Hello,

We run drone-programming courses in about three hundred schools and technical clubs. We own the aircraft and our own technicians mend them, so every broken part comes out of our budget. We need an educational quadcopter with a guard round its propellers, 1,500 a year. It should be a middle-priced product: sound, but not a racing machine.

It flies indoors in dry sports halls. Pupils write code that finds markers on the floor, and the class must read the aircraft's state from any side. They should also be able to see the propellers turning. Beginners hit walls, so a knock at 1.2 m/s, corner-on or flat, must not let a blade touch anything.

It must carry 200 g of pupils' equipment underneath and hold it through a 6 g landing. We want nine minutes of hovering per charge without that load, and lasting thrust of at least 1.5 times the laden weight. Our halls ask for no more than 1 kg at take-off. It must fit a locker 400 x 400 mm and 150 mm high.

It has to take what we already own: four-cell packs (14.8 V, 2,300 mAh, 107 x 36 x 30 mm, 225 g, XT60 plug), the Raspberry Pi 4 (85 x 56 mm, holes on 58 x 49) and its camera module (holes on 21 x 12.5). The teacher must be able to stop the motors from the handset, and they must never start while a pupil is loading software.

We understand you have turning, milling, routing, presses and printing in house, with outside moulders, casters, sheet-metal shops and board assemblers, and the usual catalogue suppliers.

Regards,
Head of equipment

---

**What a kilogram and a locker allow**

One kilogram at take-off less 200 g of payload leaves 800 g, so I open with a budget of 780 g. The pack takes 225 g of that. At 780 g each rotor hovers on 1.9 N. I estimate 12 A from the pack, and with a fifth of the charge kept back that gives 0.8 x 2.3 / 12 = 0.153 h, just over nine minutes. There is nothing to spare, so every gram shows up in the flight time.

The locker sets the propeller. With five-inch blades, 124 mm across, I put the rotors on a 167 mm square. That leaves 43 mm between neighbouring tips. The guard's centre line runs at 90 mm radius with a 9.5 mm band, so the aircraft measures 167 + 2 x 94.75 = 356.5 mm. Six-inch blades would hover on less current, but with the same gaps they add 28 mm to the rotor square and 28 mm to the lobes, measured across. The result is 412 mm, which won't go in.

Height decides where the computer goes. With the computer hung underneath, the pack's top is at 122 mm and the loop of its leads at about 132. Putting the computer between the flight boards and the pack adds 6 mm of standoff, 1.5 of board and 16 of sockets. That makes about 156 mm on the same legs. Legs cut down to what the camera needs would save only about 7 mm, which leaves no play in the locker. So it hangs upside down under a deck, ports to the rear, in height that the camera mostly needs anyway. The lens ends 11 mm above the floor.

**Rotors, and a plug that can't feed them all**

I buy 2306 outrunners of 2,400 rpm/V, which give 0.004 N m per ampere. A hover needs 0.026 N m. The motor gives 0.095 on 24 A lasting and 0.16 on 40 A in a burst, for about 7.6 and 13 N of thrust. Direct drive leaves no gears to strip. The motors stay open for cooling, since the halls are dry. Two have left-hand studs, so that drag tightens all four propeller nuts.

Four motors at 24 A would draw 96 A through a plug good for 60. The flight controller therefore reads the current and takes back the common throttle at 60 A, or at 100 A for 10 s. At 15 A a motor, thrust is at least 7.6 x 15/24 = 4.75 N, or 19 N in all.

The four motor signals pass through a buffer that stays off until the processor arms it, so they are held low while software is loaded. The handset's switch turns the same buffer off. Pulling the XT60 is the only hard disconnect.

That alone would leave the motors to firmware while the computer is loaded. So the line that enables the buffer also runs through a 3.5 mm jack at the front left of the top deck, and a red key closes it. With the key out, no program can turn the buffer on. The teacher takes it out before anyone loads software. It goes back in only with the handset's switch at stop, since armed motors could start beside the hand.

**A frame that is mended one arm at a time**

A one-piece cross would be lighter by its bolts, but one broken arm would scrap the whole frame. I use four separate arms, 3 mm thick, clamped between two 2 mm plates. One arm shape serves every corner, turned over on two of them, so one kind of spare fits all four.

The plates, arms, legs and top deck are phenolic laminate. It insulates under live leads, doesn't screen the radio, and routs cleanly from sheet. At 6,000 arms a year routing needs no tooling, and it asks only for inside corners that a small cutter can reach.

An arm is weakest at the slot for the leg's tab, where 14.8 mm of width remains. A 13 N burst acts 62 mm further out: 13 x 62 / (14.8 x 3² / 6) = 36 MPa, roughly a third of what the laminate bears. A 6 g landing on one foot is worse: the foot takes 67 N (1.14 kg at 6 g), and the leg's lever turns that into 97 N up on the arm, 16 mm beyond that section, which makes 70 MPa. Stiffness is the worse problem. Taking 7 GPa and a 15 mm wide cantilever 65 mm long, the motor lifts about 5 mm at full burst and 1 mm in a hover. Carbon and epoxy plate would be several times stiffer, but costs more and conducts. I start with phenolic and keep an outline that either sheet can be cut to.

**Keeping walls away from the blades**

A full ring round each rotor would be 180 mm across on 167 mm centres, so the rings would overlap, and their inner halves would guard nothing. I keep only the outer lobes and tie them together with curved links. One level would let a ledge or table edge in above or below it. Two levels, with a 40 mm gap, straddle the blades, which turn 19 mm above the lower one and 13 mm below the upper. In plan the nearest guard boss is 22.5 mm from the tips.

The guard is clear polycarbonate, so the class sees the blades, and it bends where acrylic would shatter. The lower lobe and its spoke are one 4 mm routed piece under each motor. The lobe thins to 2 mm along a ramp, because a step would gather the bending in one place. Upper arcs and links are 2 mm and die cut, since 6,000 and 12,000 a year pay for a die. Twelve bought nylon posts join the levels.

The motor's screws pass through the soft support. Aluminium limiters as long as the support is thick carry their preload straight to the arm, and flanges on the limiters hold the support up.

The propellers are polycarbonate too, injection moulded, 3,000 of each hand a year. Three blades run into a solid hub, and the nut bears on 78 mm² of its top.

**Lights, eyes and payload**

Sixty LEDs facing outward on a hoop round the body can be read from any side. A lamp on top would be hidden by the pack for half the class. The strip takes up to 3 A, so it is fed at both ends.

The lower deck, clear polycarbonate 2 mm thick, carries the legs, hoop, computer and sensor deck. The payload hangs from four M3 holes on 92 x 40 mm, beside the computer. At 6 g it pulls 0.2 x 9.81 x 6 = 12 N, or 3 N a screw.

**Leads, assembly and repair**

All the power board's heavy leads are soldered to it on the bench. The pack's leads are tied to a lug on the board, so that a tug never reaches the solder. Each speed controller lies on its arm under a cable tie and meets its motor at a plug, so a spare motor with its plug already on is changed without an iron.

The frame is bolted first, then come motors with guard supports, power board, flight controller, undercarriage, computer, sensors, the rest of the guard and the top deck. Propellers and pack go on last, and then the key. The undercarriage comes off whole: unplug the leads that run up from it and take out four screws. An arm takes longer, because its root bolt's head is under the power board.

**Check against the brief**

- Locker: met, 356.5 x 356.5 mm and about 132 mm high, in 400 x 400 x 150.
- Packs, computer and camera: met, on their own hole patterns and plug: the strap closes round 36 x 30 mm, and the holes are on 58 x 49 and 21 x 12.5 mm.
- Markers on the floor: to be tested. The camera looks straight down, but the height from which it finds a marker isn't known yet.
- Payload of 200 g at 6 g: to be tested. Taking a 15 mm strip of deck, 31 mm out from a standoff, the payload makes 3 x 31 / (15 x 2² / 6) = 9 MPa against a yield of 65. But a landing on one foot also presses the leg's heel on the deck with 97 - 67 = 30 N, for about 40 MPa more, and takes the arm to about two thirds of its strength, so drops must confirm it.
- Take-off mass of 1 kg: missed. The parts add up to about 890 g, and I allow 50 g for leads, so it is about 1.14 kg laden. Where the hall enforces 1 kg, only some 60 g of payload is left. Some 150 g, plus what the fuse below adds, must come off the aircraft: lighter motors first, as the plug holds the four together to 60 A, then part by part. A list of weights must still show that so much can go, since guard and arms have little strength to spare.
- Nine minutes: missed. Current grows with mass to the power 1.5, so 0.94 kg takes about 16 A, which gives seven minutes with a fifth of the charge kept. The same saving, to 0.79 kg, gives 12.2 A and just nine minutes. That rests on my estimate of 12 A, so a hover must be timed.
- Lasting thrust of 1.5 times laden weight: 19 / (1.14 x 9.81) = 1.7 by calculation; to be tested on a thrust stand.
- Knock at 1.2 m/s: to be tested. Laden, that is 0.5 x 1.14 x 1.2² = 0.82 J. For 0.88 J at a corner (0.9 kg at 1.4 m/s), with the arms taken as rigid, I estimate 63 MPa against a yield of 65, with the spoke still 5 mm clear of the blades. That is a thin margin, and a flat knock, on two lobes at once, has still to be worked out. If either bends the spoke for good, the spoke must be widened. It is a guard for bumps, not crashes.
- Stop from the handset: to be tested. No start while loading: met with the key out, since the buffer then stays off whatever is loaded. With the key left in, the buffer keeps the motors off while the flight controller is loaded; while the computer is, it depends on firmware that lets only the handset arm them. Nothing on the aircraft forces the key out, so taking it out must be a rule of the class, and so must putting it back only with the handset at stop. You asked for never, so this stays open until you accept those rules, or the computer is made to refuse software while the key is in.
- State seen from any side, blades visible: met, with the LED strip round 356 of the hoop's 360 degrees and a clear guard.
- Price: not costed. Parts and outside work must be priced at 1,500 a year before release.

Three weak spots remain. The motors' supply has no fuse, since a blown one would drop the aircraft, so a short there ends only when the plug is pulled. The aircraft's red pack lead must be lengthened to take one, clear of the blades, that bears 60 A lasting and 100 A for 10 s yet blows on a dead short, which would bring the aircraft down anyway. Its type, and a place where it can be tied down, have still to be worked out. The arms' flexibility may upset the flight controller, so they are flown and measured before any class uses them; if they shake, they go to carbon plate. And fingers fit through the 40 mm between the guard's levels, so pupils must keep their distance while the motors are armed. The rotors' open top and underside let fingers in too. A net on the aircraft would lie 6 mm above the propellers' turning studs, and straining it hard enough to keep a finger off them would bend the guard's nylon posts. So a net across the hall must part the class from the aircraft, and nobody goes behind it until the motors are disarmed. I have yet to ask you whether every hall can hang one.

The model that follows has neither the fuse nor the lighter parts yet. The fuse holds up its release to any school, and none may fly it without the net across the hall. The weight holds it up too, since you asked for 1 kg and nine minutes.

design.py (build123d, millimetres) builds the pieces and their assembly, and ends with product, the parts list, where each made piece names the folder of its shop programs. Part 1 of 2:

FILE: design.py
"""Educational quadcopter with a clear two-level propeller guard. +y is forward."""
import math

from build123d import *


# ---- Rotor square
MOTOR_XY = 83.5
MOTOR_U = MOTOR_XY * math.sqrt(2)  # u runs out along an arm, v across it
ARM_ANGLES = (45, 135, 225, 315)  # front right, front left, rear left, rear right
HANDS = (1, -1, 1, -1)  # 1 turns anticlockwise from above
BLADE_LAG = 3.5

# ---- Plates and levels
ARM_T = 3
PLATE_T = 2
CLEAR_T = 2
SUPPORT_T = 4  # the guard's spokes
ARM_Z = 54
TOP_POST = 30
LOWER_POST = 15
SENSOR_POST = 15
COMPUTER_POST, COMPUTER_STUD, COMPUTER_DEPTH = 6, 6, 4.5
COMPUTER_M, COMPUTER_PITCH, COMPUTER_AF = 2.5, 0.45, 5  # the computer's standoffs
COMPUTER_UNDERCUT = 1.5 * COMPUTER_PITCH
STACK_POST = 8
GUARD_POST = 40
GUARD_POST_TAP = 10
M3_HOLE, M25_HOLE, M2_HOLE = 3.2, 2.7, 2.2
M3_CUT, M25_CUT, M2_CUT = 3.4, 2.9, 2.4  # in polycarbonate, which moves more with heat
ARM_TOP = ARM_Z + ARM_T
STIFFENER_Z = ARM_Z - PLATE_T
FRAME_TOP = ARM_TOP + PLATE_T
TOP_Z = FRAME_TOP + TOP_POST
LOWER_TOP = STIFFENER_Z - LOWER_POST
LOWER_Z = LOWER_TOP - CLEAR_T
SENSOR_TOP = LOWER_Z - SENSOR_POST
SENSOR_Z = SENSOR_TOP - CLEAR_T
COMPUTER_Z = LOWER_Z - COMPUTER_POST
GUARD_Z = ARM_Z - CLEAR_T
SUPPORT_Z = ARM_Z - SUPPORT_T
GUARD_TOP_Z = ARM_Z + GUARD_POST

# ---- Arms and centre frame
FRAME_HALF = 16.5
EAR_U, EAR_V, EAR_R = 46.5, 12.5, 4
EAR_CORNER = EAR_U + EAR_R * math.tan(math.radians(22.5))
SPARE_U, SPARE_V, SPARE_D = 39.5, 13, 3
ROOT_HALF, ROOT_GAP, ROOT_BOLT_U = 7.5, 0.3, 11
FLARE_U = 35
NECK_U, WAIST_U, WRIST_U = 56, 80, 110
WAIST_HALF, WRIST_HALF = 6.5, 9.2
NECK_HALF = FRAME_HALF - (NECK_U - EAR_CORNER)
PAD_D, SHAFT_WAY = 25, 8.5
CROTCH_R = 14
HORN_U, BAY_U, BAY_HALF = 53, 47.2, 7.7  # the bay that the speed controller lies in
STACK = 30.5  # flight controller standard, M3 on a 30.5 square
TOP_POST_X, TOP_POST_Y = 32.5, 29

# ---- Top deck and battery
TOP_W, TOP_L, TOP_R = 73, 77, 4
NOTCH_MOUTH, NOTCH_FLOOR, NOTCH_Y = 17, 10, 27
TOP_HOLE_Y, TIE_HOLE_X, TIE_HOLE_Y, TIE_HOLE_D = 35, 18, 30, 4
BATTERY_L, BATTERY_W, BATTERY_H, BATTERY_R = 107, 36, 30, 3
GRIP_W, GRIP_L, GRIP_T, GRIP_R, GRIP_X = 18, 32, 1, 3, 25
STRAP_W, STRAP_T, STRAP_TAB, STRAP_LIFT = 17, 1.2, 9, 12
BATTERY_Z = TOP_Z + PLATE_T + GRIP_T
BATTERY_TOP = BATTERY_Z + BATTERY_H
XT60_W, XT60_T, XT60_L, XT60_GRIP, XT60_PITCH, XT60_CUP = 15.5, 8, 16, 8, 7.2, 2.3
XT60_Y, XT60_Z, XT60_LEAN = -35, 97, 25
PACK_LEAD = 4  # 12 AWG

# ---- Legs, clear decks and light hoop
LEG_T = 3
SLOT_W = LEG_T + 0.3
RELIEF_R = 0.8
TAB_FROM, TAB_TO = 50, 55.7
LEG_HEEL, LEG_SCREW_U, LEG_KNEE, LEG_BACK, FOOT_U, FOOT_W = 45.5, 51.5, 57.2, 73.5, 84, 8
LEG_NUT_Z, LEG_WAY_Z = 40, 48
WINDOW_X, WINDOW_W, WINDOW_L = 40, 12, 26
CARD_WINDOW_Y, CARD_WINDOW_W, CARD_WINDOW_L = 39, 20, 24
PAYLOAD_X, PAYLOAD_Y = 46, 20  # M3 on 92 x 40, beside the computer
FEED_X, FEED_WIRE, FEED_W = 16.5, 0.9, 4  # the strip's second feed: four 26 AWG wires side by side
FEED_DROP_X, FEED_TIE_Y, FEED_TIE_PITCH, FEED_NOTCH_Y = 33, -35, 6.2, -53
HOOP_R, HOOP_T, HOOP_NOTCH, HOOP_PLAY = 63.5, 1, 5, 0.2
HOOP_Z = LOWER_Z
HOOP_H = ARM_Z - HOOP_Z - HOOP_PLAY
LOWER_D = 2 * (HOOP_R - HOOP_PLAY)  # the deck's rim backs the hoop
LOCK_L, LOCK_NECK, LOCK_HEAD, LOCK_PLAY = 4, 5, 8, 0.3
STRIP_W, STRIP_T, STRIP_Z, STRIP_GAP, STRIP_START = 10, 0.4, 42, 4, -83
SEAM_ANGLE = STRIP_START - STRIP_GAP / 2  # the hoop's dovetail and its tie lie between the strip's ends
SEAM_START = SEAM_ANGLE - math.degrees(LOCK_L / 2 / HOOP_R)
LEDS, LED_W, LED_T = 60, 5, 1.4
TONGUE_HALF, TONGUE_Y, TONGUE_HOLE_Y = 18.5, 73, 69
SENSOR_POST_X, SENSOR_POST_YS = 16, (43, 56)
WING_HALF, WING_Y, SENSOR_REAR = 26, 45, 23
CAMERA_W, CAMERA_L, CAMERA_T, CAMERA_Y, LENS_Y, LENS_D, LENS_L = 25, 24, 1, 54, 56, 14, 14
CAMERA_HOLES = [(x, y) for x in (-10.5, 10.5) for y in (-6.25, 6.25)]  # camera module standard, 21 x 12.5 about the lens
CAMERA_SPACER = 5
RANGER_Y, RANGER_PITCH, RANGER_T = 32, 20, 1.6

# ---- Guard
LOBE_R, LOBE_SWEEP, BAND = 90, 67, 9.5
SUPPORT_PAD_D, SUPPORT_HOLE = 27.5, 4.5
LIMITER_D, LIMITER_HOLE, LIMITER_FLANGE, LIMITER_T = 5, 5.2, 8, 1.5  # the motor screws bear through these on the arm
BOSS_D, SPOKE_W, SPOKE_R = 11, 11, 9
SPOKE_ROOT_W, SPOKE_TAPER_L = 16, 55  # under the blade the spoke widens toward the motor
RAMP_FROM, RAMP_TO = 17, 60  # this far to each side of the spoke, the lobe's underside rises until it is as thin as the links
WAIST_Y = 153
SIDE_POST_X = MOTOR_XY + LOBE_R * math.cos(math.radians(45 + LOBE_SWEEP))
SIDE_POST_Y = MOTOR_XY + LOBE_R * math.sin(math.radians(45 + LOBE_SWEEP))

# ---- Motor 2306, 12 slots, 14 poles, bought finished and balanced; heights from its foot
FOOT_PCD, BASE_D, BASE_T, SCALLOP_R = 16, 25, 3.5, 5  # four M3 on a 16 circle
COLLAR_D, RIB_D = 12.6, 7.8
BEARING_BORE, BEARING_D, BEARING_W, BEARING_ZS = 4, 9, 4, (0.4, 7.5)  # bearing 684 ZZ
TUBE_TOP = BEARING_ZS[1] + BEARING_W
STATOR_D, STATOR_BORE, STATOR_H, SLOTS, COIL_OUT = 23, 11, 6, 12, 1.3
STATOR_Z = TUBE_TOP - STATOR_H
AIR_GAP, POLES, MAGNET_H, MAGNET_ARC, FINGER_H = 0.25, 14, 7, 21, 2
BELL_D, BELL_H = 28.5, 17
RING_BORE, RING_Z, RING_TOP = 26.7, 4.5, 14
SPIGOT_BORE, SPIGOT_Z, CEILING_Z, HUB_BOSS_D, HUB_LAND_D = 24.3, 12, 14.3, 9, 5.4
RIM_TOP, RIM_BREAK, SEAT_D = 14.8, 0.6, 13
SERRATIONS = 18
VENTS, VENT_R, VENT_W, VENT_ARC = 6, 9.4, 3, 20
STUD_D, STUD_L, STUD_THREAD, STUD_PITCH = 5, 14, 10.5, 0.8  # M5 propeller seat
SHAFT_TOP = 16
SHAFT_END, GROOVE_D, GROOVE_W, CLIP_T, SHIM_D, SHIM_T = -1.9, 3.2, 0.65, 0.6, 6, 0.5  # groove for DIN 6799 3.2
SHIM_Z = BEARING_ZS[0] - SHIM_T
LEAD_IN = 0.3

# ---- Propeller, 5 inch class, 4 inch pitch
BLADES, HUB_D, HUB_H, HUB_BORE, HUB_DRAFT, BORE_DRAFT = 3, 13.5, 7, 5.1, 1, 0.6
# station, trailing edge y, leading edge y, trailing edge z, leading edge z, thickness
# A blade's mass lies a little above its root, so that its pull offsets the bending of the thrust
BLADE = [(3, -3.3, 4.6, 2.2, 4.2, 3.5), (7, -4.4, 6.3, 1.6, 4.8, 3.2), (11, -5.4, 7.8, 0.9, 5.4, 2.7), (16, -6.2, 9, 0, 5.9, 2.3), (22, -6.1, 9.6, -0.7, 6.2, 2),
         (28, -5.7, 10, -0.9, 6.3, 1.8), (34, -4.9, 10.2, -0.4, 6.3, 1.7), (40, -3.7, 10.1, 0.7, 6.2, 1.6), (46, -2.3, 9.7, 1.8, 6, 1.5), (51, -1.3, 8.8, 2.6, 5.8, 1.4),
         (55, -0.9, 7.4, 3.2, 5.6, 1.3), (58, -0.8, 5.5, 3.6, 5.4, 1.2), (60.5, -0.9, 3.1, 4, 5.1, 1), (62, -1, 0.7, 4.3, 4.7, 0.7)]
CHORD = [(1 - math.cos(k * math.pi / 8)) / 2 for k in range(9)]
FULLNESS = (0, 0.15, 0.45, 0.76, 0.96, 1, 0.85, 0.5, 0)  # share of the thickness along the chord: a thin tail and a round nose
CAMBER, ROOT_R = 0.045, 1
GATE_SINK_D = 7.5  # the gate lies in this countersink, and the nut bears outside it
TAIL_T, TAIL_SHARE = 0.4, 0.3  # the trailing edge is rounded, and thickens toward the root
NUT_FLANGE, NUT_H = 12.5, 5  # low locknut: two threads of the stud stand through its nylon

# ---- Electrics
BOARD_T, BOARD_R = 1.6, 3
POWER_W, CONTROLLER_W = 48, 36
DAMPER_D, DAMPER_H, DAMPER_STUD, DAMPER_TAP = 7, 8, 6, 4.5
POWER_Z = FRAME_TOP + STACK_POST
POWER_TOP = POWER_Z + BOARD_T
CONTROLLER_Z = POWER_TOP + DAMPER_H
CONTROLLER_TOP = CONTROLLER_Z + BOARD_T
PAD_LINE, ESC_PLUS_X, ESC_MINUS_X, ESC_DRILL = 21.3, 12.5, 18.5, 1.9
PACK_PAD_X, PACK_PAD_Y, PACK_DRILL = 4.6, -19.5, 3.6
LUG_HALF, LUG_END, LUG_TIE_X, LUG_TIE_Y, LUG_HOLE = 12, -31.5, 8.3, -27.5, 3  # the board's lug, to which the pack's leads are tied
BULK_X, BULK_END, BULK_FROM = 28.5, 35.5, 11.5  # a wing beside each speed controller's pads carries a bulk capacitor
BULK_Y = (BULK_FROM + POWER_W / 2) / 2
COMPUTER_PADS, STRIP_PADS, SMALL_DRILL, FEED_Y = (-1, 2.5), (6, 9.5), 1, -6.5
GH_PITCH, GH_H, GH_FRONT, GH_BACK, GH_INSET, GH_PLUG = 1.25, 4.25, 2.45, 1.6, 3.2, 2.7  # JST GH side entry
PLUG_GRIP = 0.04  # a plug is this much tight in its socket
SHROUD_T = 0.8  # the wall of an XT60 or MR30 socket
MICRO_INSET, MICRO_FRONT, MICRO_GRIP = 2.7, 2.75, 14
ESC_U, ESC_L, ESC_W, ESC_H = 48, 18.5, 14, 5.5
MR30_W, MR30_SOCKET, MR30_PLUG, MR30_CAP, WIRE_PITCH = 11, 6.5, 4, 5, 2.6
TIE_U, TIE_W, TIE_T, TIE_TAIL = 57.5, 2.5, 1, 9
PI_W, PI_L, PI_T, PI_HOLES_X, PI_HOLES_Y, PI_EDGE = 56, 85, 1.5, 49, 58, 3.5  # Raspberry Pi standard
PI_FRONT = PI_HOLES_Y / 2 + PI_EDGE
PORT_Y = PI_FRONT - PI_L - 3
ETHERNET_X, USB_XS, USB_PORT_ZS, USB_GRIP = -17.75, (1, 19), (4, 12.5), 11
CSI_X, CSI_Y, CSI_H = 16.5, -12.5, 5.5
USB_C_X, USB_C_Y, USB_C_H, USB_C_SHELL, USB_C_GRIP = 29.2, 21.3, 3.2, (8.3, 2.5, 6.5), (12, 6.5, 10)  # the computer's supply socket, USB-C standard
PIN_PITCH, PIN_ROWS, PIN_W, HEADER_H, HEADER_PLUG_H = 2.54, 20, 0.64, 2.5, 10
RECEIVER_X, RECEIVER_W, RECEIVER_L, RECEIVER_H = -31, 11, 22, 4
LIGHT_PLUG_R, LIGHT_PLUG_ANGLE, LIGHT_PLUG_L, LIGHT_PLUG_W, LIGHT_PLUG_H = 57, -10, 30, 7.5, 6
BALANCE_W, BALANCE_L, BALANCE_T, BALANCE_Z = 13.5, 7.5, 4, 10  # it stands against the pack's front, under the strap
KEY_THREAD, KEY_BUSH_L, KEY_BODY_D, KEY_BODY_L, KEY_NUT_H = 6, 4.5, 8, 12, 2  # the key's jack, 3.5 mm
KEY_PIN, KEY_PIN_L, KEY_GRIP_D, KEY_GRIP_L, KEY_LEAD_Y = 3.5, 14, 9, 14, 7.4

UP = (Align.CENTER, Align.CENTER, Align.MIN)
DOWN = (Align.CENTER, Align.CENTER, Align.MAX)
CORNERS = ((1, 1), (-1, 1), (-1, -1), (1, -1))


def polar(r, angle):
    return r * math.cos(math.radians(angle)), r * math.sin(math.radians(angle))


def turned(point, angle):
    c, s = polar(1, angle)
    return (point[0] * c - point[1] * s, point[0] * s + point[1] * c, *point[2:])


def four(x, y):
    return [(i * x, j * y) for i, j in CORNERS]


def on_arms(*points):
    return [turned(p, angle) for angle in ARM_ANGLES for p in points]


def both_sides(half):
    """The corners of an outline that is symmetric about its x axis, from those on the +y side."""
    return [(x, -y, r) for x, y, r in half] + [c for c in reversed(half) if c[1]]


def filleted(corners):
    """A polygon through (x, y, corner radius)."""
    with BuildSketch() as shape:
        Polygon(*[c[:2] for c in corners], align=None)
        for x, y, r in corners:
            if r:
                fillet(shape.vertices().sort_by_distance((x, y, 0))[0], r)
    return shape.sketch


def kinks(sketch):
    """The vertices at which an outline changes its direction abruptly."""
    ends = [(e @ t, e % t) for e in sketch.edges() for t in (0, 1)]
    ways = lambda v: [way for at, way in ends if (at - Vector(v)).length < 1e-4]
    return [v for v in sketch.vertices() if abs(ways(v)[0].dot(ways(v)[1])) < 0.9999]


EARS = [(EAR_U, EAR_V), (EAR_U, -EAR_V)]
SPARES = [(SPARE_U, SPARE_V), (SPARE_U, -SPARE_V)]
STACK_U = STACK / math.sqrt(2)
FOOT_HOLES = [polar(FOOT_PCD / 2, angle) for angle in ARM_ANGLES]
END_EARS = [turned((EAR_U, hand * EAR_V), angle) for angle, hand in zip(ARM_ANGLES, HANDS)]
SIDE_EARS = [turned((EAR_U, -hand * EAR_V), angle) for angle, hand in zip(ARM_ANGLES, HANDS)]
TOP_POSTS, STACK_POSTS, PI_POSTS = four(TOP_POST_X, TOP_POST_Y), four(STACK / 2, STACK / 2), four(PI_HOLES_X / 2, PI_HOLES_Y / 2)
SENSOR_POSTS = [(i * SENSOR_POST_X, y) for i in (-1, 1) for y in SENSOR_POST_YS]
CAMERA_SCREWS = [(x, LENS_Y + y) for x, y in CAMERA_HOLES]
RANGER_SCREWS = [(i * RANGER_PITCH / 2, RANGER_Y) for i in (-1, 1)]
LOBE_POSTS = [polar(LOBE_R, angle) for angle in (-LOBE_SWEEP, 0, LOBE_SWEEP)]
CORNER_POSTS = on_arms((MOTOR_U + LOBE_R, 0))
SIDE_POSTS = on_arms(*[(MOTOR_U + x, y) for x, y in LOBE_POSTS[::2]])
FLARE = [(FLARE_U - FRAME_HALF + ROOT_HALF, ROOT_HALF, 6), (FLARE_U, FRAME_HALF, 5)]
HORN = [(EAR_CORNER, FRAME_HALF, EAR_R), (HORN_U, FRAME_HALF - HORN_U + EAR_CORNER, 2), (HORN_U, BAY_HALF, 1.5), (BAY_U, BAY_HALF, 1.2)]



def make_arm():
    outline = filleted(both_sides([(ROOT_GAP, 0, 1), (ROOT_GAP + ROOT_HALF, ROOT_HALF, 3), *FLARE, (EAR_CORNER, FRAME_HALF, EAR_R),
                                   (NECK_U, NECK_HALF, 6), (WAIST_U, WAIST_HALF, 150), (WRIST_U, WRIST_HALF, 0)]))
    with BuildPart() as arm:
        with BuildSketch() as plan:
            add(outline)
            with Locations((MOTOR_U, 0)):
                Circle(PAD_D / 2)
            fillet(kinks(plan.sketch_local), 8)
            with Locations(((TAB_FROM + TAB_TO) / 2, 0)):
                SlotCenterToCenter(TAB_TO - TAB_FROM, SLOT_W, mode=Mode.SUBTRACT)  # for the leg's tab
        extrude(amount=ARM_T)
        with Locations(*EARS, (ROOT_BOLT_U, 0), (STACK_U, 0), turned(TOP_POSTS[0], -45), *[(MOTOR_U + x, y) for x, y in FOOT_HOLES]):
            Hole(M3_HOLE / 2)
        with Locations(*SPARES):
            Hole(SPARE_D / 2)
        with Locations((MOTOR_U, 0)):
            Hole(SHAFT_WAY / 2)
    return arm.part


def frame_plate(half):
    """An X of four branches, with the holes of the arms' bolts."""
    outline = filleted(on_arms(*both_sides(half)[:-1]))
    with BuildPart() as plate:
        extrude(outline, amount=PLATE_T)
        with Locations(*on_arms(*EARS, (ROOT_BOLT_U, 0)), *STACK_POSTS, *TOP_POSTS):
            Hole(M3_HOLE / 2)
        with Locations(*on_arms(*SPARES)):
            Hole(SPARE_D / 2)
    return plate.part


def make_centre_plate():
    return frame_plate([(FRAME_HALF, FRAME_HALF, CROTCH_R), *HORN])


def make_stiffener():
    return frame_plate([(ROOT_HALF, ROOT_HALF, 8), *FLARE, *HORN])


def make_top_deck():
    front = [(TOP_W / 2, TOP_L / 2, TOP_R), (NOTCH_MOUTH, TOP_L / 2, 4), (NOTCH_FLOOR, NOTCH_Y, 4)]
    front += [(-x, y, r) for x, y, r in reversed(front)]
    outline = filleted(front + [(-x, -y, r) for x, y, r in front])
    with BuildPart() as deck:
        with BuildSketch():
            add(outline)
            with GridLocations(0, BATTERY_W + STRAP_T + 1, 1, 2):
                SlotCenterToCenter(STRAP_W, STRAP_T + 1.3, mode=Mode.SUBTRACT)  # for the strap
            with GridLocations(10, 0, 3, 1):
                SlotOverall(26, 6, rotation=90, mode=Mode.SUBTRACT)  # air for the boards
        extrude(amount=PLATE_T)
        with Locations(*TOP_POSTS):
            Hole(M3_HOLE / 2)
        with Locations(*PI_POSTS, *four(PI_HOLES_X / 2, TOP_HOLE_Y), *four(TOP_POST_X, TOP_HOLE_Y)):
            Hole(M25_HOLE / 2)  # for the pupils' own modules
        with Locations(*four(TIE_HOLE_X, TIE_HOLE_Y)):
            Hole(TIE_HOLE_D / 2)
        with Locations((-TIE_HOLE_X, TIE_HOLE_Y)):
            Hole(KEY_THREAD / 2 + 0.1)  # the front left one is opened out for the key's jack
    return deck.part


def make_leg():
    """Drawn in the plane of its arm: x is u, y the height."""
    seat, face, finger = HOOP_Z + HOOP_NOTCH, HOOP_R - HOOP_PLAY, HOOP_R + 4
    way_end, way_floor, tab_top = 2 * TIE_U - TAB_TO, LEG_WAY_Z - 1.8, ARM_TOP - 0.3  # an open notch takes the cable tie and the light's leads
    nut_w, nut_h, bite = 5.7, 4.3, 0.5
    outline = filleted([(LEG_HEEL, LOWER_TOP, 1.5), (LEG_KNEE, LOWER_TOP, RELIEF_R), (LEG_KNEE, LOWER_Z - 2, 3), (LEG_BACK - 1, 19, 30),
                        (FOOT_U - FOOT_W / 2, 0, 3), (FOOT_U + FOOT_W / 2, 0, 3), (FOOT_U - 1, 23, 40), (LEG_BACK, 41, 20), (LEG_BACK, ARM_Z, 1),
                        (finger, ARM_Z, 1), (finger, seat, RELIEF_R), (face, seat, 0), (face, ARM_Z, 0.8), (way_end, ARM_Z, 0.5),
                        (way_end, way_floor, RELIEF_R), (TAB_TO, way_floor, RELIEF_R), (TAB_TO, tab_top, 0.8), (TAB_FROM, tab_top, 0.8),
                        (TAB_FROM, ARM_Z - 4, 2), (LEG_HEEL, ARM_Z - 7, 2)])
    with BuildPart() as leg:
        with BuildSketch():
            add(outline)
            with Locations((LEG_SCREW_U, LOWER_TOP)):
                RectangleRounded(M3_HOLE, 19, 1, mode=Mode.SUBTRACT)  # the screw's slot
            with Locations((LEG_SCREW_U, LEG_NUT_Z)):
                Rectangle(nut_w, nut_h, align=(Align.CENTER, Align.MIN), mode=Mode.SUBTRACT)  # the nut's slot
                with Locations(*[at for i in (-1, 1) for at in ((i * nut_w / 2, RELIEF_R), (i * (nut_w / 2 - RELIEF_R), nut_h))]):
                    Circle(RELIEF_R, mode=Mode.SUBTRACT)  # the cutter's reliefs leave the nut's shoulders whole
            with Locations((face + bite, seat + bite)):
                Circle(RELIEF_R, mode=Mode.SUBTRACT)
        extrude(amount=LEG_T)
    return leg.part


# ======== Clear decks, hoop and guard

def make_lower_deck():
    with BuildPart() as deck:
        with BuildSketch() as plan:
            Circle(LOWER_D / 2)
            with PolarLocations(LOWER_D / 2, 4, 45):
                RectangleRounded(LOWER_D - 2 * (LEG_KNEE - 1.2), SLOT_W, 1.1, mode=Mode.SUBTRACT)  # for the legs
            with PolarLocations(LOWER_D / 2, 1, SEAM_ANGLE):
                RectangleRounded(5, TIE_W + 1.5, 1.1, mode=Mode.SUBTRACT)  # for the hoop's tie
            with Locations((FEED_X, FEED_NOTCH_Y)):  # open, so that the second feed is laid in with its plug on; the hoop closes it
                RectangleRounded(FEED_W + 1, 20, 1.1, align=(Align.CENTER, Align.MAX), mode=Mode.SUBTRACT)
            fillet(kinks(plan.sketch_local), 1)
            with GridLocations(2 * WINDOW_X, 0, 2, 1):
                RectangleRounded(WINDOW_W, WINDOW_L, 4, mode=Mode.SUBTRACT)  # cable ways
            with GridLocations(20, 0, 2, 1):
                SlotOverall(40, 13, rotation=90, mode=Mode.SUBTRACT)  # air for the computer
            with Locations((0, CARD_WINDOW_Y)):
                RectangleRounded(CARD_WINDOW_W, CARD_WINDOW_L, 5, mode=Mode.SUBTRACT)  # a finger reaches the memory card from above
        extrude(amount=CLEAR_T)
        with Locations(*END_EARS, *SENSOR_POSTS, *on_arms((LEG_SCREW_U, 0)), *four(PAYLOAD_X, PAYLOAD_Y)):
            Hole(M3_CUT / 2)
        with Locations((FEED_X, FEED_TIE_Y)):
            with GridLocations(FEED_TIE_PITCH, 0, 2, 1):
                Hole(M3_CUT / 2)  # for the second feed's tie
        with Locations(*PI_POSTS):
            Hole(M25_CUT / 2)
    return deck.part


def make_sensor_deck():
    right = [(TONGUE_HALF - 4, SENSOR_REAR, 4), (WING_HALF, WING_Y - 6, 4), (WING_HALF, WING_Y, 4), (TONGUE_HALF + 1, SENSOR_POST_YS[1] + 1, 6), (TONGUE_HALF, TONGUE_Y, 3)]
    outline = filleted(right + [(-x, y, r) for x, y, r in reversed(right)])
    with BuildPart() as deck:
        extrude(outline, amount=CLEAR_T)
        with Locations(*SENSOR_POSTS):
            Hole(M3_CUT / 2)
        with Locations(*CAMERA_SCREWS, *RANGER_SCREWS, *[(i * (TONGUE_HALF - 3.5), TONGUE_HOLE_Y) for i in (-1, 1)]):
            Hole(M2_CUT / 2)
        with Locations((0, LENS_Y)):
            Hole(LENS_D / 2 + 0.5)
    return deck.part


def lock_line(shift):
    """The dovetail at the hoop's seam, as (way round, height), moved along the hoop by shift."""
    neck, head, middle = LOCK_NECK / 2 + shift, LOCK_HEAD / 2 + shift, HOOP_H / 2
    return [(shift, 0), (shift, middle - neck), (LOCK_L + shift, middle - head), (LOCK_L + shift, middle + head), (shift, middle + neck), (shift, HOOP_H)]


def make_led_hoop():
    """Formed hot, so that it stays round with no stress in it. Its seam lies on +x."""
    with BuildPart() as hoop:
        Cylinder(HOOP_R + HOOP_T, HOOP_H, align=UP)
        Cylinder(HOOP_R, HOOP_H, align=UP, mode=Mode.SUBTRACT)
        with PolarLocations(HOOP_R, 4, 45 - SEAM_START):
            Box(6, SLOT_W, HOOP_NOTCH, align=UP, mode=Mode.SUBTRACT)  # sits astride the legs
        with BuildSketch(Plane.YZ):
            Polygon(*lock_line(LOCK_PLAY), *reversed(lock_line(0)), align=None)
        extrude(amount=2 * HOOP_R, mode=Mode.SUBTRACT)
    return hoop.part


def band(start, middle, end, bosses):
    """A strip of the guard along an arc, swelling to a boss at each end."""
    with BuildSketch() as strip:
        SlotArc(Edge.make_three_point_arc(start, middle, end), BAND)
        with Locations(*bosses):
            Circle(BOSS_D / 2)
        fillet(kinks(strip.sketch_local), 6)
    return strip.sketch


def make_guard_support():
    """Drawn underside up."""
    lobe = band(*LOBE_POSTS, LOBE_POSTS[::2])
    spoke = filleted(both_sides([(0, SPOKE_ROOT_W / 2, 0), (SPOKE_TAPER_L, SPOKE_W / 2, 100), (LOBE_R, SPOKE_W / 2, 0)]))
    with BuildPart() as support:
        with BuildSketch() as plan:
            add(lobe)
            add(spoke)
            Circle(SUPPORT_PAD_D / 2)
            fillet(kinks(plan.sketch_local), SPOKE_R)
        extrude(amount=SUPPORT_T)
        with BuildSketch(Plane.YZ):  # a long ramp, so that a knock on the lobe finds no step to bend it at
            Polygon((RAMP_FROM, SUPPORT_T), (RAMP_TO, CLEAR_T), (LOBE_R, CLEAR_T), (LOBE_R, SUPPORT_T), align=None)
            mirror(about=Plane.YZ)
        extrude(amount=LOBE_R + BAND, dir=(1, 0, 0), mode=Mode.SUBTRACT)
        with Locations(*LOBE_POSTS):
            Hole(M3_CUT / 2)
        with Locations(*FOOT_HOLES):
            Hole(LIMITER_HOLE / 2)
        Hole(SUPPORT_HOLE / 2)
    return support.part


def make_guard_arc():
    lobe = band(*LOBE_POSTS, LOBE_POSTS[::2])
    with BuildPart() as arc:
        extrude(lobe, amount=CLEAR_T, dir=(0, 0, 1))
        with Locations(*LOBE_POSTS):
            Hole(M3_CUT / 2)
    return arc.part


def make_guard_link():
    ends = [(-SIDE_POST_X, 0), (SIDE_POST_X, 0)]
    waist = band(ends[0], (0, WAIST_Y - SIDE_POST_Y), ends[1], ends)
    with BuildPart() as link:
        extrude(waist, amount=CLEAR_T, dir=(0, 0, 1))
        with Locations(*ends):
            Hole(M3_CUT / 2)
    return link.part


def make_grip_pad():
    with BuildPart() as pad:
        with BuildSketch():
            RectangleRounded(GRIP_W, GRIP_L, GRIP_R)
        extrude(amount=GRIP_T)
    return pad.part


# ======== Bought motor

def revolved(profile):
    with BuildPart() as part:
        with BuildSketch(Plane.XZ):
            Polygon(*profile, align=None)
        revolve(axis=Axis.Z)
    return part.part


def make_motor_base():
    seat, tube, c = BEARING_D / 2, STATOR_BORE / 2, LEAD_IN
    rib_from, rib_to = BEARING_ZS[0] + BEARING_W, BEARING_ZS[1]
    with BuildPart() as base:
        with BuildSketch(Plane.XZ):
            Polygon((seat + c, 0), (BASE_D / 2, 0), (BASE_D / 2, BASE_T - c), (BASE_D / 2 - c, BASE_T), (COLLAR_D / 2, BASE_T), (COLLAR_D / 2, STATOR_Z),
                    (tube, STATOR_Z), (tube, TUBE_TOP - c), (tube - c, TUBE_TOP), (seat + c, TUBE_TOP), (seat, TUBE_TOP - c),
                    (seat, rib_to), (RIB_D / 2, rib_to), (RIB_D / 2, rib_from), (seat, rib_from), (seat, c), align=None)
        revolve(axis=Axis.Z)
        with PolarLocations(BASE_D / 2, 4):
            Cylinder(SCALLOP_R, BASE_T, align=UP, mode=Mode.SUBTRACT)  # air and leads pass here
        with Locations(*FOOT_HOLES):
            Cylinder(1.5, BASE_T, align=UP, mode=Mode.SUBTRACT)  # tapped M3
    return base.part


def make_bell():
    top, c, shaft = BELL_H + STUD_L, LEAD_IN, BEARING_BORE / 2
    with BuildPart() as finger:  # spaces two magnets
        with BuildSketch(Plane.XZ):
            with Locations((SPIGOT_BORE / 2 + 0.1, SPIGOT_Z - FINGER_H)):
                Rectangle((RING_BORE - SPIGOT_BORE) / 2 - 0.2, FINGER_H + 0.5, align=Align.MIN)
        revolve(axis=Axis.Z, revolution_arc=360 / POLES - MAGNET_ARC - 0.4)
    with BuildPart() as bell:
        with BuildSketch(Plane.XZ):
            Polygon((shaft, TUBE_TOP), (HUB_LAND_D / 2, TUBE_TOP), (HUB_LAND_D / 2, TUBE_TOP + c), (HUB_BOSS_D / 2, TUBE_TOP + c), (HUB_BOSS_D / 2, CEILING_Z),
                    (SPIGOT_BORE / 2, CEILING_Z), (SPIGOT_BORE / 2, SPIGOT_Z), (RING_BORE / 2, SPIGOT_Z), (RING_BORE / 2, RING_TOP),
                    (BELL_D / 2, RING_TOP), (BELL_D / 2, RIM_TOP), (BELL_D / 2 - RIM_BREAK, RIM_TOP + RIM_BREAK), (SEAT_D / 2, BELL_H),
                    (STUD_D / 2, BELL_H), (STUD_D / 2, top - 0.6), (STUD_D / 2 - 0.6, top), (0, top), (0, SHAFT_TOP), (shaft, SHAFT_TOP), align=None)
        revolve(axis=Axis.Z)
        with PolarLocations(0, POLES, MAGNET_ARC + 0.2):
            add(finger.part)
        with BuildSketch(Plane.XY.offset(CEILING_Z)):
            with PolarLocations(0, VENTS):
                SlotArc(Edge.make_circle(VENT_R, start_angle=-VENT_ARC / 2, end_angle=VENT_ARC / 2), VENT_W)
        extrude(amount=BELL_H - CEILING_Z, dir=(0, 0, 1), mode=Mode.SUBTRACT)
        with Locations((0, 0, BELL_H)):
            with PolarLocations(SEAT_D / 2 - 1.5, SERRATIONS):
                Box(2.4, 0.6, 0.5, mode=Mode.SUBTRACT)  # the seat grips the propeller's hub
    return bell.part


def make_flux_ring():
    with BuildPart() as ring:
        with Locations((0, 0, RING_Z)):
            Cylinder(BELL_D / 2, RING_TOP - RING_Z, align=UP)
            Cylinder(RING_BORE / 2, RING_TOP - RING_Z, align=UP, mode=Mode.SUBTRACT)
        chamfer(ring.edges().group_by(Axis.Z)[-1].sort_by(SortBy.RADIUS)[0], LEAD_IN)
    return ring.part


def make_motor_shaft():
    r, c = BEARING_BORE / 2, LEAD_IN
    with BuildPart() as shaft:
        with BuildSketch(Plane.XZ):
            Polygon((0, SHAFT_END), (r - c, SHAFT_END), (r, SHAFT_END + c), (r, SHIM_Z - GROOVE_W), (GROOVE_D / 2, SHIM_Z - GROOVE_W), (GROOVE_D / 2, SHIM_Z),
                    (r, SHIM_Z), (r, SHAFT_TOP - c), (r - c, SHAFT_TOP), (0, SHAFT_TOP), align=None)
        revolve(axis=Axis.Z)
    return shaft.part


def make_stator_core():
    with BuildPart() as core:
        with BuildSketch():
            Circle(STATOR_D / 2)
            Circle(STATOR_D / 2 - 0.8, mode=Mode.SUBTRACT)
            with PolarLocations(STATOR_D / 2, SLOTS, 180 / SLOTS):
                Rectangle(3, 1.4, mode=Mode.SUBTRACT)  # the slots' mouths
            Circle(STATOR_BORE / 2 + 1.3)
            with PolarLocations(STATOR_D / 2 - 3, SLOTS):
                Rectangle(5, 1.6)  # teeth
            Circle(STATOR_BORE / 2, mode=Mode.SUBTRACT)
        extrude(amount=STATOR_H)
    return core.part


def make_stator_windings():
    inner, outer = STATOR_BORE / 2 + 1.4, STATOR_D / 2 - 1.1
    with BuildPart() as coil:
        with BuildSketch(Plane.YZ.offset(inner)):
            with Locations((0, STATOR_H / 2)):
                RectangleRounded(3.4, STATOR_H + 2 * COIL_OUT, 1.4)
                Rectangle(1.6, STATOR_H, mode=Mode.SUBTRACT)
        extrude(amount=outer - inner)
    with BuildPart() as windings:
        with PolarLocations(0, SLOTS):
            add(coil.part)
        with BuildSketch(Plane.XY.offset(-COIL_OUT + 0.2)):  # the wires that link the coils
            Circle(inner + 0.8)
            Circle(inner - 0.2, mode=Mode.SUBTRACT)
        extrude(amount=0.8)
    return windings.part


def make_magnet():
    with BuildPart() as magnet:
        with BuildSketch(Plane.XZ):
            with Locations((STATOR_D / 2 + AIR_GAP, 0)):
                Rectangle((RING_BORE - STATOR_D) / 2 - AIR_GAP - 0.03, MAGNET_H, align=Align.MIN)
        revolve(axis=Axis.Z, revolution_arc=MAGNET_ARC)
    return magnet.part


def sleeve(outside, bore, length):
    with BuildPart() as part:
        Cylinder(outside / 2, length, align=UP)
        Hole(bore / 2)
    return part.part


def make_bearing_inner_ring():
    return sleeve(5.6, BEARING_BORE, BEARING_W)


def make_bearing_outer_ring():
    """With its two shields, which lie back from the faces."""
    r, w = BEARING_D / 2, BEARING_W
    return revolved([(3.7, 0), (r, 0), (r, w), (3.7, w), (3.7, w - 0.3), (2.85, w - 0.3), (2.85, 0.3), (3.7, 0.3)])


def make_clip():
    with BuildPart() as clip:
        with BuildSketch():
            Circle(3.5)
            Circle(GROOVE_D / 2, mode=Mode.SUBTRACT)
            Polygon((0, -1.35), (4, -1.35), (4, 1.35), (0, 1.35), align=None, mode=Mode.SUBTRACT)
        extrude(amount=CLIP_T)
    return clip.part


# ======== Propellers

def camber_line(row, hand, shares=CHORD):
    """Points of a blade station's mean line, from the trailing edge to the leading edge."""
    x, y0, y1, z0, z1, _ = row
    return [Vector(x, hand * (y0 + s * (y1 - y0)), z0 + s * (z1 - z0) + 4 * CAMBER * (y1 - y0) * s * (1 - s)) for s in shares]


def aerofoil(row, hand):
    tail, mean = max(TAIL_T, TAIL_SHARE * row[5]), camber_line(row, hand)
    rises = [Vector(0, 0, (full * row[5] + (1 - full) * (1 - s) * tail) / 2) for s, full in zip(CHORD, FULLNESS)]
    back = [p + rise for p, rise in zip(mean, rises)][1:-1]
    face = [p - rise for p, rise in zip(mean, rises)][1:-1]
    skin = [face[0], mean[0], *back, mean[-1], *face[:0:-1]]
    return Face(Wire([Edge.make_spline(skin, periodic=True, parameters=list(range(len(skin) + 1)))]))


def propeller(hand):
    with BuildPart() as blade:
        loft([aerofoil(row, hand) for row in BLADE])
    with BuildPart() as prop:
        Cone(HUB_D / 2, HUB_D / 2 - HUB_H * math.tan(math.radians(HUB_DRAFT)), HUB_H, align=UP, rotation=(0, 0, 67 * hand))  # solid, under the blades' pull and the nut
        with PolarLocations(0, BLADES):
            add(blade.part)
        hub = prop.faces().filter_by(GeomType.CONE)[0]
        fillet([edge for root in hub.inner_wires() for edge in root.edges()], ROOT_R)
        Cone(HUB_BORE / 2 + HUB_H * math.tan(math.radians(BORE_DRAFT)), HUB_BORE / 2, HUB_H, align=UP, mode=Mode.SUBTRACT)
        with Locations((0, 0, HUB_H)):
            Cone(0, GATE_SINK_D / 2, GATE_SINK_D / 2, align=DOWN, mode=Mode.SUBTRACT)
    return prop.part


def make_anticlockwise_propeller():
    return propeller(1)


def make_clockwise_propeller():
    return propeller(-1)


# ======== Boards

def board(corners, holes):
    outline = filleted(corners)
    with BuildPart() as pcb:
        extrude(outline, amount=BOARD_T)
        for d, places in holes:
            with Locations(*places):
                Hole(d / 2)
    return pcb.part


PACK_PADS = [(-PACK_PAD_X, PACK_PAD_Y), (PACK_PAD_X, PACK_PAD_Y)]
LUG_HOLES = [(-LUG_TIE_X, LUG_TIE_Y), (LUG_TIE_X, LUG_TIE_Y)]
SMALL_PADS = [(-PAD_LINE, y) for y in COMPUTER_PADS] + [(PAD_LINE, y) for y in STRIP_PADS]


def make_power_board():
    lug = [(-LUG_HALF, -POWER_W / 2, 2), (-LUG_HALF, LUG_END, BOARD_R), (LUG_HALF, LUG_END, BOARD_R), (LUG_HALF, -POWER_W / 2, 2)]
    right = both_sides([(BULK_END, POWER_W / 2, BOARD_R), (BULK_END, BULK_FROM, 2), (POWER_W / 2, BULK_FROM, 1)])
    left = [(-x, -y, r) for x, y, r in right]
    return board(right + left + lug, [(M3_HOLE, STACK_POSTS), (PACK_DRILL, PACK_PADS), (LUG_HOLE, LUG_HOLES), (SMALL_DRILL, SMALL_PADS),
                                      (ESC_DRILL, four(ESC_PLUS_X, PAD_LINE) + four(ESC_MINUS_X, PAD_LINE))])


def make_flight_controller():
    return board([(x, y, BOARD_R) for x, y in four(CONTROLLER_W / 2, CONTROLLER_W / 2)], [(M3_HOLE, STACK_POSTS)])


# ======== Bought fasteners

def button_screw(d, length):
    """ISO 7380."""
    head, high, key = {2.5: (4.7, 1.4, 1.5), 3: (5.7, 1.65, 2)}[d]
    with BuildPart() as screw:
        with BuildSketch(Plane.XZ):
            with BuildLine():
                Polyline((0.4 * d, high), (0, high), (0, -length), (0.38 * d, -length), (d / 2, 0.12 * d - length), (d / 2, 0), (head / 2, 0), (head / 2, 0.15 * high))
                RadiusArc((head / 2, 0.15 * high), (0.4 * d, high), -d)
            make_face()
        revolve(axis=Axis.Z)
        with BuildSketch(Plane.XY.offset(high)):
            RegularPolygon(key / 2, 6, major_radius=False)
        extrude(amount=-0.65 * high, mode=Mode.SUBTRACT)
    return screw.part


def pan_screw(length):
    """ISO 7045 M2."""
    with BuildPart() as screw:
        Cylinder(2, 1.6, align=UP)
        fillet(screw.edges().group_by(Axis.Z)[-1], 0.85)
        Cylinder(1, length, align=DOWN)
        chamfer(screw.edges().group_by(Axis.Z)[0], 0.24)
        with Locations((0, 0, 1.6)):
            Box(2, 0.5, 0.95, align=DOWN, mode=Mode.SUBTRACT)
            Box(0.5, 2, 0.95, align=DOWN, mode=Mode.SUBTRACT)
    return screw.part


def hexagon(flats, high, bore, crown=0, depth=None):
    """A nut, a locknut with its crown, or a standoff tapped to depth from both ends."""
    with BuildPart() as part:
        Cylinder(0.59 * flats, high, align=UP)
        chamfer(part.edges().filter_by(GeomType.CIRCLE), 0.08 * flats)
        with BuildSketch():
            RegularPolygon(flats / 2, 6, major_radius=False, rotation=30)
        extrude(amount=high, mode=Mode.INTERSECT)
        if crown:
            with Locations((0, 0, high)):
                Cylinder(0.47 * flats, crown, align=UP)
            fillet(part.edges().group_by(Axis.Z)[-1], crown / 3)
        if depth:
            with Locations((0, 0, 0), (0, 0, high - depth)):
                Cylinder(bore / 2, depth, align=UP, mode=Mode.SUBTRACT)
        else:
            Hole(bore / 2)
    return part.part


def make_propeller_nut():
    nut = hexagon(8, NUT_H - 1.4, STUD_D, crown=1.4)
    with BuildPart() as flanged:
        add(nut)
        Cylinder(NUT_FLANGE / 2, 1.1, align=UP)
        chamfer(flanged.edges().filter_by(GeomType.CIRCLE).filter_by(lambda e: abs(e.radius - NUT_FLANGE / 2) < 0.01).sort_by(Axis.Z)[-1], 0.6)
        Hole(STUD_D / 2)
        with Locations((0, 0, NUT_H)):
            Cylinder(STUD_D / 2 + 0.5, 0.4, align=DOWN, mode=Mode.SUBTRACT)  # the rim is rolled over the nylon ring
    return flanged.part


def make_limiter():
    """Its barrel is as long as the guard support is thick, and its flange holds the support on."""
    bore, barrel, flange = M3_HOLE / 2, LIMITER_D / 2, LIMITER_FLANGE / 2
    return revolved([(bore, -LIMITER_T), (flange, -LIMITER_T), (flange, 0), (barrel, 0), (barrel, SUPPORT_T - 0.2), (barrel - 0.2, SUPPORT_T), (bore, SUPPORT_T)])


def make_computer_standoff():
    with BuildPart() as standoff:
        Cylinder(0.59 * COMPUTER_AF, COMPUTER_POST, align=UP)
        chamfer(standoff.edges().filter_by(GeomType.CIRCLE), 0.08 * COMPUTER_AF)  # turned ends, which cut the hexagon's corners
        with BuildSketch():
            RegularPolygon(COMPUTER_AF / 2, 6, major_radius=False, rotation=30)
        extrude(amount=COMPUTER_POST, mode=Mode.INTERSECT)
        with Locations((0, 0, COMPUTER_POST)):
            Cylinder(COMPUTER_M / 2, COMPUTER_DEPTH, align=DOWN, mode=Mode.SUBTRACT)  # female thread
        Cylinder(COMPUTER_M / 2 - 0.65 * COMPUTER_PITCH, COMPUTER_UNDERCUT, align=DOWN)
        with Locations((0, 0, -COMPUTER_UNDERCUT)):
            Cylinder(COMPUTER_M / 2, COMPUTER_STUD - COMPUTER_UNDERCUT, align=DOWN)  # stud
        chamfer(standoff.edges().group_by(Axis.Z)[0], 0.6 * COMPUTER_PITCH)
    return standoff.part


def make_damper():
    with BuildPart() as damper:
        Cylinder(DAMPER_D / 2, DAMPER_H, align=UP)
        Cylinder(1.5, DAMPER_TAP, align=UP, mode=Mode.SUBTRACT)
        with Locations((0, 0, DAMPER_H)):
            Cylinder(1.5, DAMPER_STUD, align=UP)
    return damper.part


def closed_tie(inside, head, tail=0):
    """A tie drawn closed round an outline of (y, z, corner radius), with its head at head, under the outline."""
    loop = filleted(inside)
    with BuildPart() as tie:
        with BuildSketch(Plane.YZ):
            add(loop)
            offset(amount=TIE_T)
            add(loop, mode=Mode.SUBTRACT)
        extrude(amount=TIE_W / 2, both=True)
        with Locations((0, head, -0.2)):
            Box(4.5, 4, 3.6, align=DOWN)  # head
        if tail:
            with Locations((0, head - 0.5, -2.4)):
                Box(TIE_W - 0.6, tail, TIE_T, align=(Align.CENTER, Align.MAX, Align.CENTER))
    return tie.part


def make_cable_tie():
    """Round an arm and its speed controller; the arm's underside is z = 0."""
    arm, top = NECK_HALF + 0.3, ARM_T + ESC_H
    return closed_tie([(-arm, 0, 0.3), (arm, 0, 0.3), (arm, ARM_T + 0.3, 1), (ESC_W / 2 + 0.1, top, 1), (-ESC_W / 2 - 0.1, top, 1), (-arm, ARM_T + 0.3, 1)], -5.5, TIE_TAIL)


def make_lead_tie():
    """Through the power board's lug and over the pack's leads, so that no pull or bend reaches their solder; the board's underside is z = 0."""
    side, top = LUG_TIE_X - TIE_T / 2 - 0.1, BOARD_T + PACK_LEAD + 0.1
    return closed_tie([(-side, 0, 0.1), (side, 0, 0.1), (side, top, 3), (-side, top, 3)], 0)


def make_feed_tie():
    """Through the lower deck and over the strip's second feed, which it holds 40 below the blades; the deck's underside is z = 0."""
    side, top = FEED_W / 2, CLEAR_T + FEED_WIRE
    return closed_tie([(-side, 0, 0.1), (side, 0, 0.1), (side, top, 0.5), (-side, top, 0.5)], 0)


def make_hoop_tie():
    """Round the hoop's dovetail, whose two ends it keeps flush; the hoop's inner face is z = 0."""
    half = HOOP_H / 2 + 0.1
    return closed_tie([(-half, 0, 0.1), (half, 0, 0.1), (half, HOOP_T + 0.02, 0.1), (-half, HOOP_T + 0.02, 0.1)], 4)


def make_strap():
    """The top deck's underside is z = 0. The strap traps the balance plug and its lead; its end laps over on top of the pack, with a free tab to peel it by."""
    side, high, floor = BATTERY_W / 2, BATTERY_TOP - TOP_Z, BATTERY_Z - TOP_Z
    plug = [(side + BALANCE_T, floor + BALANCE_Z + i * (BALANCE_W / 2 + 0.3), 0.5) for i in (-1, 1)]
    loop = filleted([(-side, 0, 0.3), (side, 0, 0.3), (side, floor - 0.5, 1.5), *plug, (side + 0.4, high, BATTERY_R), (-side, high, BATTERY_R)])
    lap = side - BATTERY_R
    with BuildPart() as strap:
        with BuildSketch(Plane.YZ):
            add(loop)
            offset(amount=STRAP_T)
            with Locations((-lap, high + 0.9 * STRAP_T)):
                Rectangle(2 * lap, STRAP_T, align=Align.MIN)
            with Locations(Pos(lap - 0.1, high + 0.9 * STRAP_T) * Rot(0, 0, STRAP_LIFT)):
                Rectangle(STRAP_TAB, STRAP_T, align=Align.MIN)
            add(loop, mode=Mode.SUBTRACT)
        extrude(amount=STRAP_W / 2, both=True)
    return strap.part


# ======== Bought electrics

def block(length, width, high, edge):
    with BuildPart() as part:
        Box(length, width, high, align=UP)
        fillet(part.edges(), edge)
    return part.part


def make_battery():
    with BuildPart() as pack:
        Box(BATTERY_L, BATTERY_W, BATTERY_H, align=UP)
        fillet(pack.edges(), BATTERY_R)
        with Locations(*[(i * (BATTERY_L / 2 + 0.6), 0, k * BATTERY_H / 4) for i in (-1, 1) for k in (1, 2, 3)]):
            Cylinder(1.2, BATTERY_W, rotation=(90, 0, 0), mode=Mode.SUBTRACT)  # the wrap sinks in between the four cells
    return pack.part


def make_balance_plug():
    with BuildPart() as plug:
        Box(BALANCE_L, BALANCE_T, BALANCE_W, align=(Align.CENTER, Align.MIN, Align.CENTER))
        with Locations(*[(-BALANCE_L / 2, BALANCE_T / 2, k * 2.5) for k in range(-2, 3)]):
            Box(6, 1.2, 1.2, mode=Mode.SUBTRACT)
    return plug.part


def make_key_jack():
    """The top deck's underside is z = 0, and the bushing passes up through the deck."""
    with BuildPart() as jack:
        Cylinder(KEY_BODY_D / 2, KEY_BODY_L, align=DOWN)
        Cylinder(KEY_THREAD / 2, KEY_BUSH_L, align=UP)
        with Locations((0, 0, KEY_BUSH_L)):
            Cylinder(KEY_PIN / 2, KEY_PIN_L + 1, align=DOWN, mode=Mode.SUBTRACT)
    return jack.part


def make_key():
    """Its shoulder, which meets the jack's bushing, is z = 0."""
    with BuildPart() as key:
        Cylinder(KEY_GRIP_D / 2, KEY_GRIP_L, align=UP)
        fillet(key.edges().group_by(Axis.Z)[-1], 1)
        Cylinder((KEY_PIN + PLUG_GRIP) / 2, KEY_PIN_L, align=DOWN)
        chamfer(key.edges().group_by(Axis.Z)[0], 0.6)
    return key.part


def keyed(width, thick):
    """The section of an XT plug: two corners are cut off, so that it goes in one way only."""
    x, y, cut = width / 2, thick / 2, 0.3 * thick
    return filleted([(-x, -y, 0.6), (x - cut, -y, 0.6), (x, cut - y, 0.6), (x, y - cut, 0.6), (x - cut, y, 0.6), (-x, y, 0.6)])


def keyed_socket(width, thick, length, nose):
    outside, inside = keyed(width, thick), keyed(width - 2 * SHROUD_T, thick - 2 * SHROUD_T)
    with BuildPart() as socket:
        extrude(outside, amount=length)
        extrude(Pos(0, 0, length - nose) * inside, amount=nose, mode=Mode.SUBTRACT)
    return socket.part

def keyed_plug(width, thick, grip, nose):
    outside, inside = keyed(width, thick), keyed(width - 2 * SHROUD_T + PLUG_GRIP, thick - 2 * SHROUD_T + PLUG_GRIP)
    with BuildPart() as plug:
        extrude(outside, amount=grip)
        extrude(inside, amount=-nose)
        with Locations(*[(-thick / 6, j * thick / 2, grip * k / 4) for j in (-1, 1) for k in (1, 2, 3)]):
            Box(width / 2, 0.6, grip / 8, mode=Mode.SUBTRACT)  # finger ribs
    return plug.part


def make_battery_plug():
    body = keyed_plug(XT60_W, XT60_T, XT60_GRIP, 8)
    with BuildPart() as plug:
        add(body)
        with Locations(*[(i * XT60_PITCH / 2, 0, XT60_GRIP) for i in (-1, 1)]):
            Cylinder(XT60_CUP, XT60_T, rotation=(90, 0, 0), mode=Mode.SUBTRACT)  # the notches of the solder cups
    return plug.part


def make_motor_plug_cap():
    section = keyed(MR30_W, ESC_H)
    with BuildPart() as cap:
        extrude(section, amount=MR30_CAP)
        chamfer(cap.edges().group_by(Axis.Z)[-1], 0.4)
    return cap.part


def gh_socket(ways):
    """JST GH, side entry, its mouth toward -y."""
    with BuildPart() as socket:
        with Locations((0, (GH_BACK - GH_FRONT) / 2, 0)):
            Box((ways - 1) * GH_PITCH + 4.5, GH_BACK + GH_FRONT, GH_H, align=UP)
        with Locations((0, -GH_FRONT, GH_H / 2)):
            Box((ways - 1) * GH_PITCH + 2.5, 6, 3, mode=Mode.SUBTRACT)
    return socket.part


def gh_plug(ways):
    with BuildPart() as plug:
        with Locations((0, -GH_FRONT + (3 - GH_PLUG) / 2, GH_H / 2)):
            Box((ways - 1) * GH_PITCH + 2.5 + PLUG_GRIP, 3 + GH_PLUG, 3 + PLUG_GRIP)
        with Locations((0, -GH_FRONT - GH_PLUG / 2 - 0.2, GH_H / 2 + 1.5)):
            Box(3, GH_PLUG - 0.4, 1, align=UP)  # latch
    return plug.part


def make_micro_usb_socket():
    with BuildPart() as socket:
        Box(7.5, 2 * MICRO_FRONT, 2.6, align=UP)
        fillet(socket.edges().filter_by(Axis.Y).group_by(Axis.Z)[-1], 0.5)
        with Locations((0, -MICRO_FRONT, 1.3)):
            Box(6.85, 8, 1.8, mode=Mode.SUBTRACT)
    return socket.part


def usb_plug(shell_w, shell_t, shell_l, grip_w, grip_t, grip_l):
    """The socket's mouth is y = 0, the grip lies toward -y."""
    with BuildPart() as plug:
        Box(grip_w, grip_l, grip_t, align=(Align.CENTER, Align.MAX, Align.CENTER))
        fillet(plug.edges().filter_by(Axis.Y), 2)
        Box(shell_w + PLUG_GRIP, shell_l, shell_t + PLUG_GRIP, align=(Align.CENTER, Align.MIN, Align.CENTER))
    return plug.part


def make_computer_board():
    """Raspberry Pi 4 as it hangs: its back is z = 0, and its parts point down."""
    with BuildPart() as pi:
        with BuildSketch():
            with Locations((0, PI_FRONT - PI_L / 2)):
                RectangleRounded(PI_W, PI_L, 3)
        extrude(amount=-PI_T)
        with Locations(*PI_POSTS):
            Hole(M25_HOLE / 2)
        # processor, memory, USB chip, radio, camera and display sockets, USB-C, two HDMI and audio
        for x, y, w, l, h in [(-4.5, 3.3, 15, 15, 2.4), (-4.5, -12.5, 14.5, 10, 1), (4, -27, 8, 8, 1), (-14, 20, 12, 10, 1.6), (CSI_X, CSI_Y, 22, 3, CSI_H), (0, 28.5, 22, 3, CSI_H),
                              (USB_C_X - 3.7, USB_C_Y, 7.4, 9, USB_C_H), (25.5, 6.5, 7.4, 6.6, 3), (25.5, -7, 7.4, 6.6, 3), (23, -21.5, 14, 7, 6)]:
            with Locations((x, y, -PI_T)):
                Box(w, l, h, align=DOWN)
        with Locations((USB_C_X, USB_C_Y, -PI_T - USB_C_H / 2)):
            Box(2 * USB_C_SHELL[2], *USB_C_SHELL[:2], mode=Mode.SUBTRACT)
        with Locations((0, PI_FRONT - 5, 0)):
            Box(12, 14, 1.4, align=UP)  # memory card
        with Locations(*[(x, PORT_Y + 12, 0) for x in (ETHERNET_X, *USB_XS)]):
            with GridLocations(3, 4, 4, 2):
                Cylinder(0.7, 1.2, align=UP)  # the sockets' soldered pins
    return pi.part


def make_ethernet_socket():
    with BuildPart() as socket:
        Box(16, 21.3, 13.5, align=(Align.CENTER, Align.MIN, Align.MAX))
        with Locations((0, 0, -7.5)):
            Box(11.8, 28, 8, mode=Mode.SUBTRACT)
    return socket.part


def make_usb_socket():
    with BuildPart() as socket:
        Box(13.2, 17.5, 16, align=(Align.CENTER, Align.MIN, Align.MAX))
        with Locations(*[(0, 0, -z) for z in USB_PORT_ZS]):
            Box(12, 18, 4.5, mode=Mode.SUBTRACT)
    return socket.part


def make_header():
    with BuildPart() as header:
        Box(2 * PIN_PITCH, PIN_ROWS * PIN_PITCH, HEADER_H, align=DOWN)
        with GridLocations(PIN_PITCH, PIN_PITCH, 2, PIN_ROWS):
            Box(PIN_W, PIN_W, HEADER_H + 6, align=DOWN)
    return header.part


def make_header_plug():
    """One housing over the whole header, so that it has one place. It carries no supply to the computer, and turned round it meets only GPIO pins and 3.3 V."""
    with BuildPart() as plug:
        Box(2 * PIN_PITCH, PIN_ROWS * PIN_PITCH, HEADER_PLUG_H, align=DOWN)
        with GridLocations(PIN_PITCH, PIN_PITCH, 2, PIN_ROWS):
            Box(PIN_W - PLUG_GRIP, PIN_W - PLUG_GRIP, 6.5, align=DOWN, mode=Mode.SUBTRACT)
    return plug.part


def make_camera():
    """The lens looks down from the origin, on the board's underside."""
    with BuildPart() as camera:
        with Locations((0, CAMERA_Y - LENS_Y, 0)):
            Box(CAMERA_W, CAMERA_L, CAMERA_T, align=UP)
        with Locations(*CAMERA_HOLES):
            Hole(M2_HOLE / 2)
        Box(LENS_D, LENS_D, 4, align=DOWN)
        with BuildSketch():
            SlotCenterToCenter(18, 4)  # the lens holder's ears
        extrude(amount=-3)
        Cylinder(LENS_D / 2, LENS_L, align=DOWN)
        with Locations((0, 0, -LENS_L)):
            Cone(5.5, 4, 1, align=UP, mode=Mode.SUBTRACT)
        with Locations((9, 0, CAMERA_T), (-9, 0, CAMERA_T)):
            Cylinder(1.5, 1, align=UP)  # its screws' heads
        with Locations((0, CAMERA_Y - LENS_Y - CAMERA_L / 2 + 2.5, CAMERA_T)):
            Box(19, 5, 2.4, align=UP)  # ribbon socket, 15 ways at 1.0
    return camera.part


def make_rangefinder():
    with BuildPart() as ranger:
        with BuildSketch():
            SlotOverall(RANGER_PITCH + 7, 11)
        extrude(amount=-RANGER_T)
        with GridLocations(RANGER_PITCH, 0, 2, 1):
            Hole(M2_HOLE / 2)
        with Locations((0, 2, -RANGER_T)):
            Box(4.9, 2.5, 1.6, align=DOWN)  # laser and its detector
        with Locations((0, -3.5, -RANGER_T)):
            Box(7, 4, 3, align=DOWN)  # four-way socket
    return ranger.part


def make_receiver():
    with BuildPart() as receiver:
        Box(RECEIVER_W, RECEIVER_L, RECEIVER_H, align=DOWN)
        fillet(receiver.edges().filter_by(Axis.Y), 1)
        with BuildSketch(Plane((-3, 5, -RECEIVER_H / 2), z_dir=(*polar(1, 145), 0))):
            Circle(0.6)
        extrude(amount=28)  # aerial, too short to reach the blades however it is bent
    return receiver.part


def make_led_strip():
    r, step = HOOP_R + HOOP_T, (360 - STRIP_GAP - 4) / LEDS
    with BuildPart() as strip:
        with BuildSketch(Plane.XZ):
            with Locations((r, 0)):
                Rectangle(STRIP_T, STRIP_W, align=Align.MIN)
        revolve(axis=Axis.Z, revolution_arc=360 - STRIP_GAP)
        with Locations((0, 0, STRIP_W / 2)):
            with PolarLocations(r + STRIP_T + LED_T / 2 - 0.1, LEDS, 2 + step / 2, LEDS * step):
                Box(LED_T + 0.2, LED_W, LED_W)
    return strip.part


def make_light_plug():
    """A mated JST SM pair, lying along y."""
    with BuildPart() as pair:
        Box(LIGHT_PLUG_W - 1.5, LIGHT_PLUG_L, LIGHT_PLUG_H - 1, align=UP)
        with Locations((0, -4, 0)):
            Box(LIGHT_PLUG_W, 13, LIGHT_PLUG_H, align=UP)
        fillet(pair.edges().filter_by(Axis.Z), 0.3)
        with Locations((0, 3, LIGHT_PLUG_H - 1)):
            Box(3, 12, 2.5, align=UP)  # latch
    return pair.part


# ======== Places

def over(places, z, flip=False):
    return [Pos(x, y, z) * Rot(180 * flip, 0, 0) for x, y in places]


ARMS = [Rot(0, 0, angle) for angle in ARM_ANGLES]
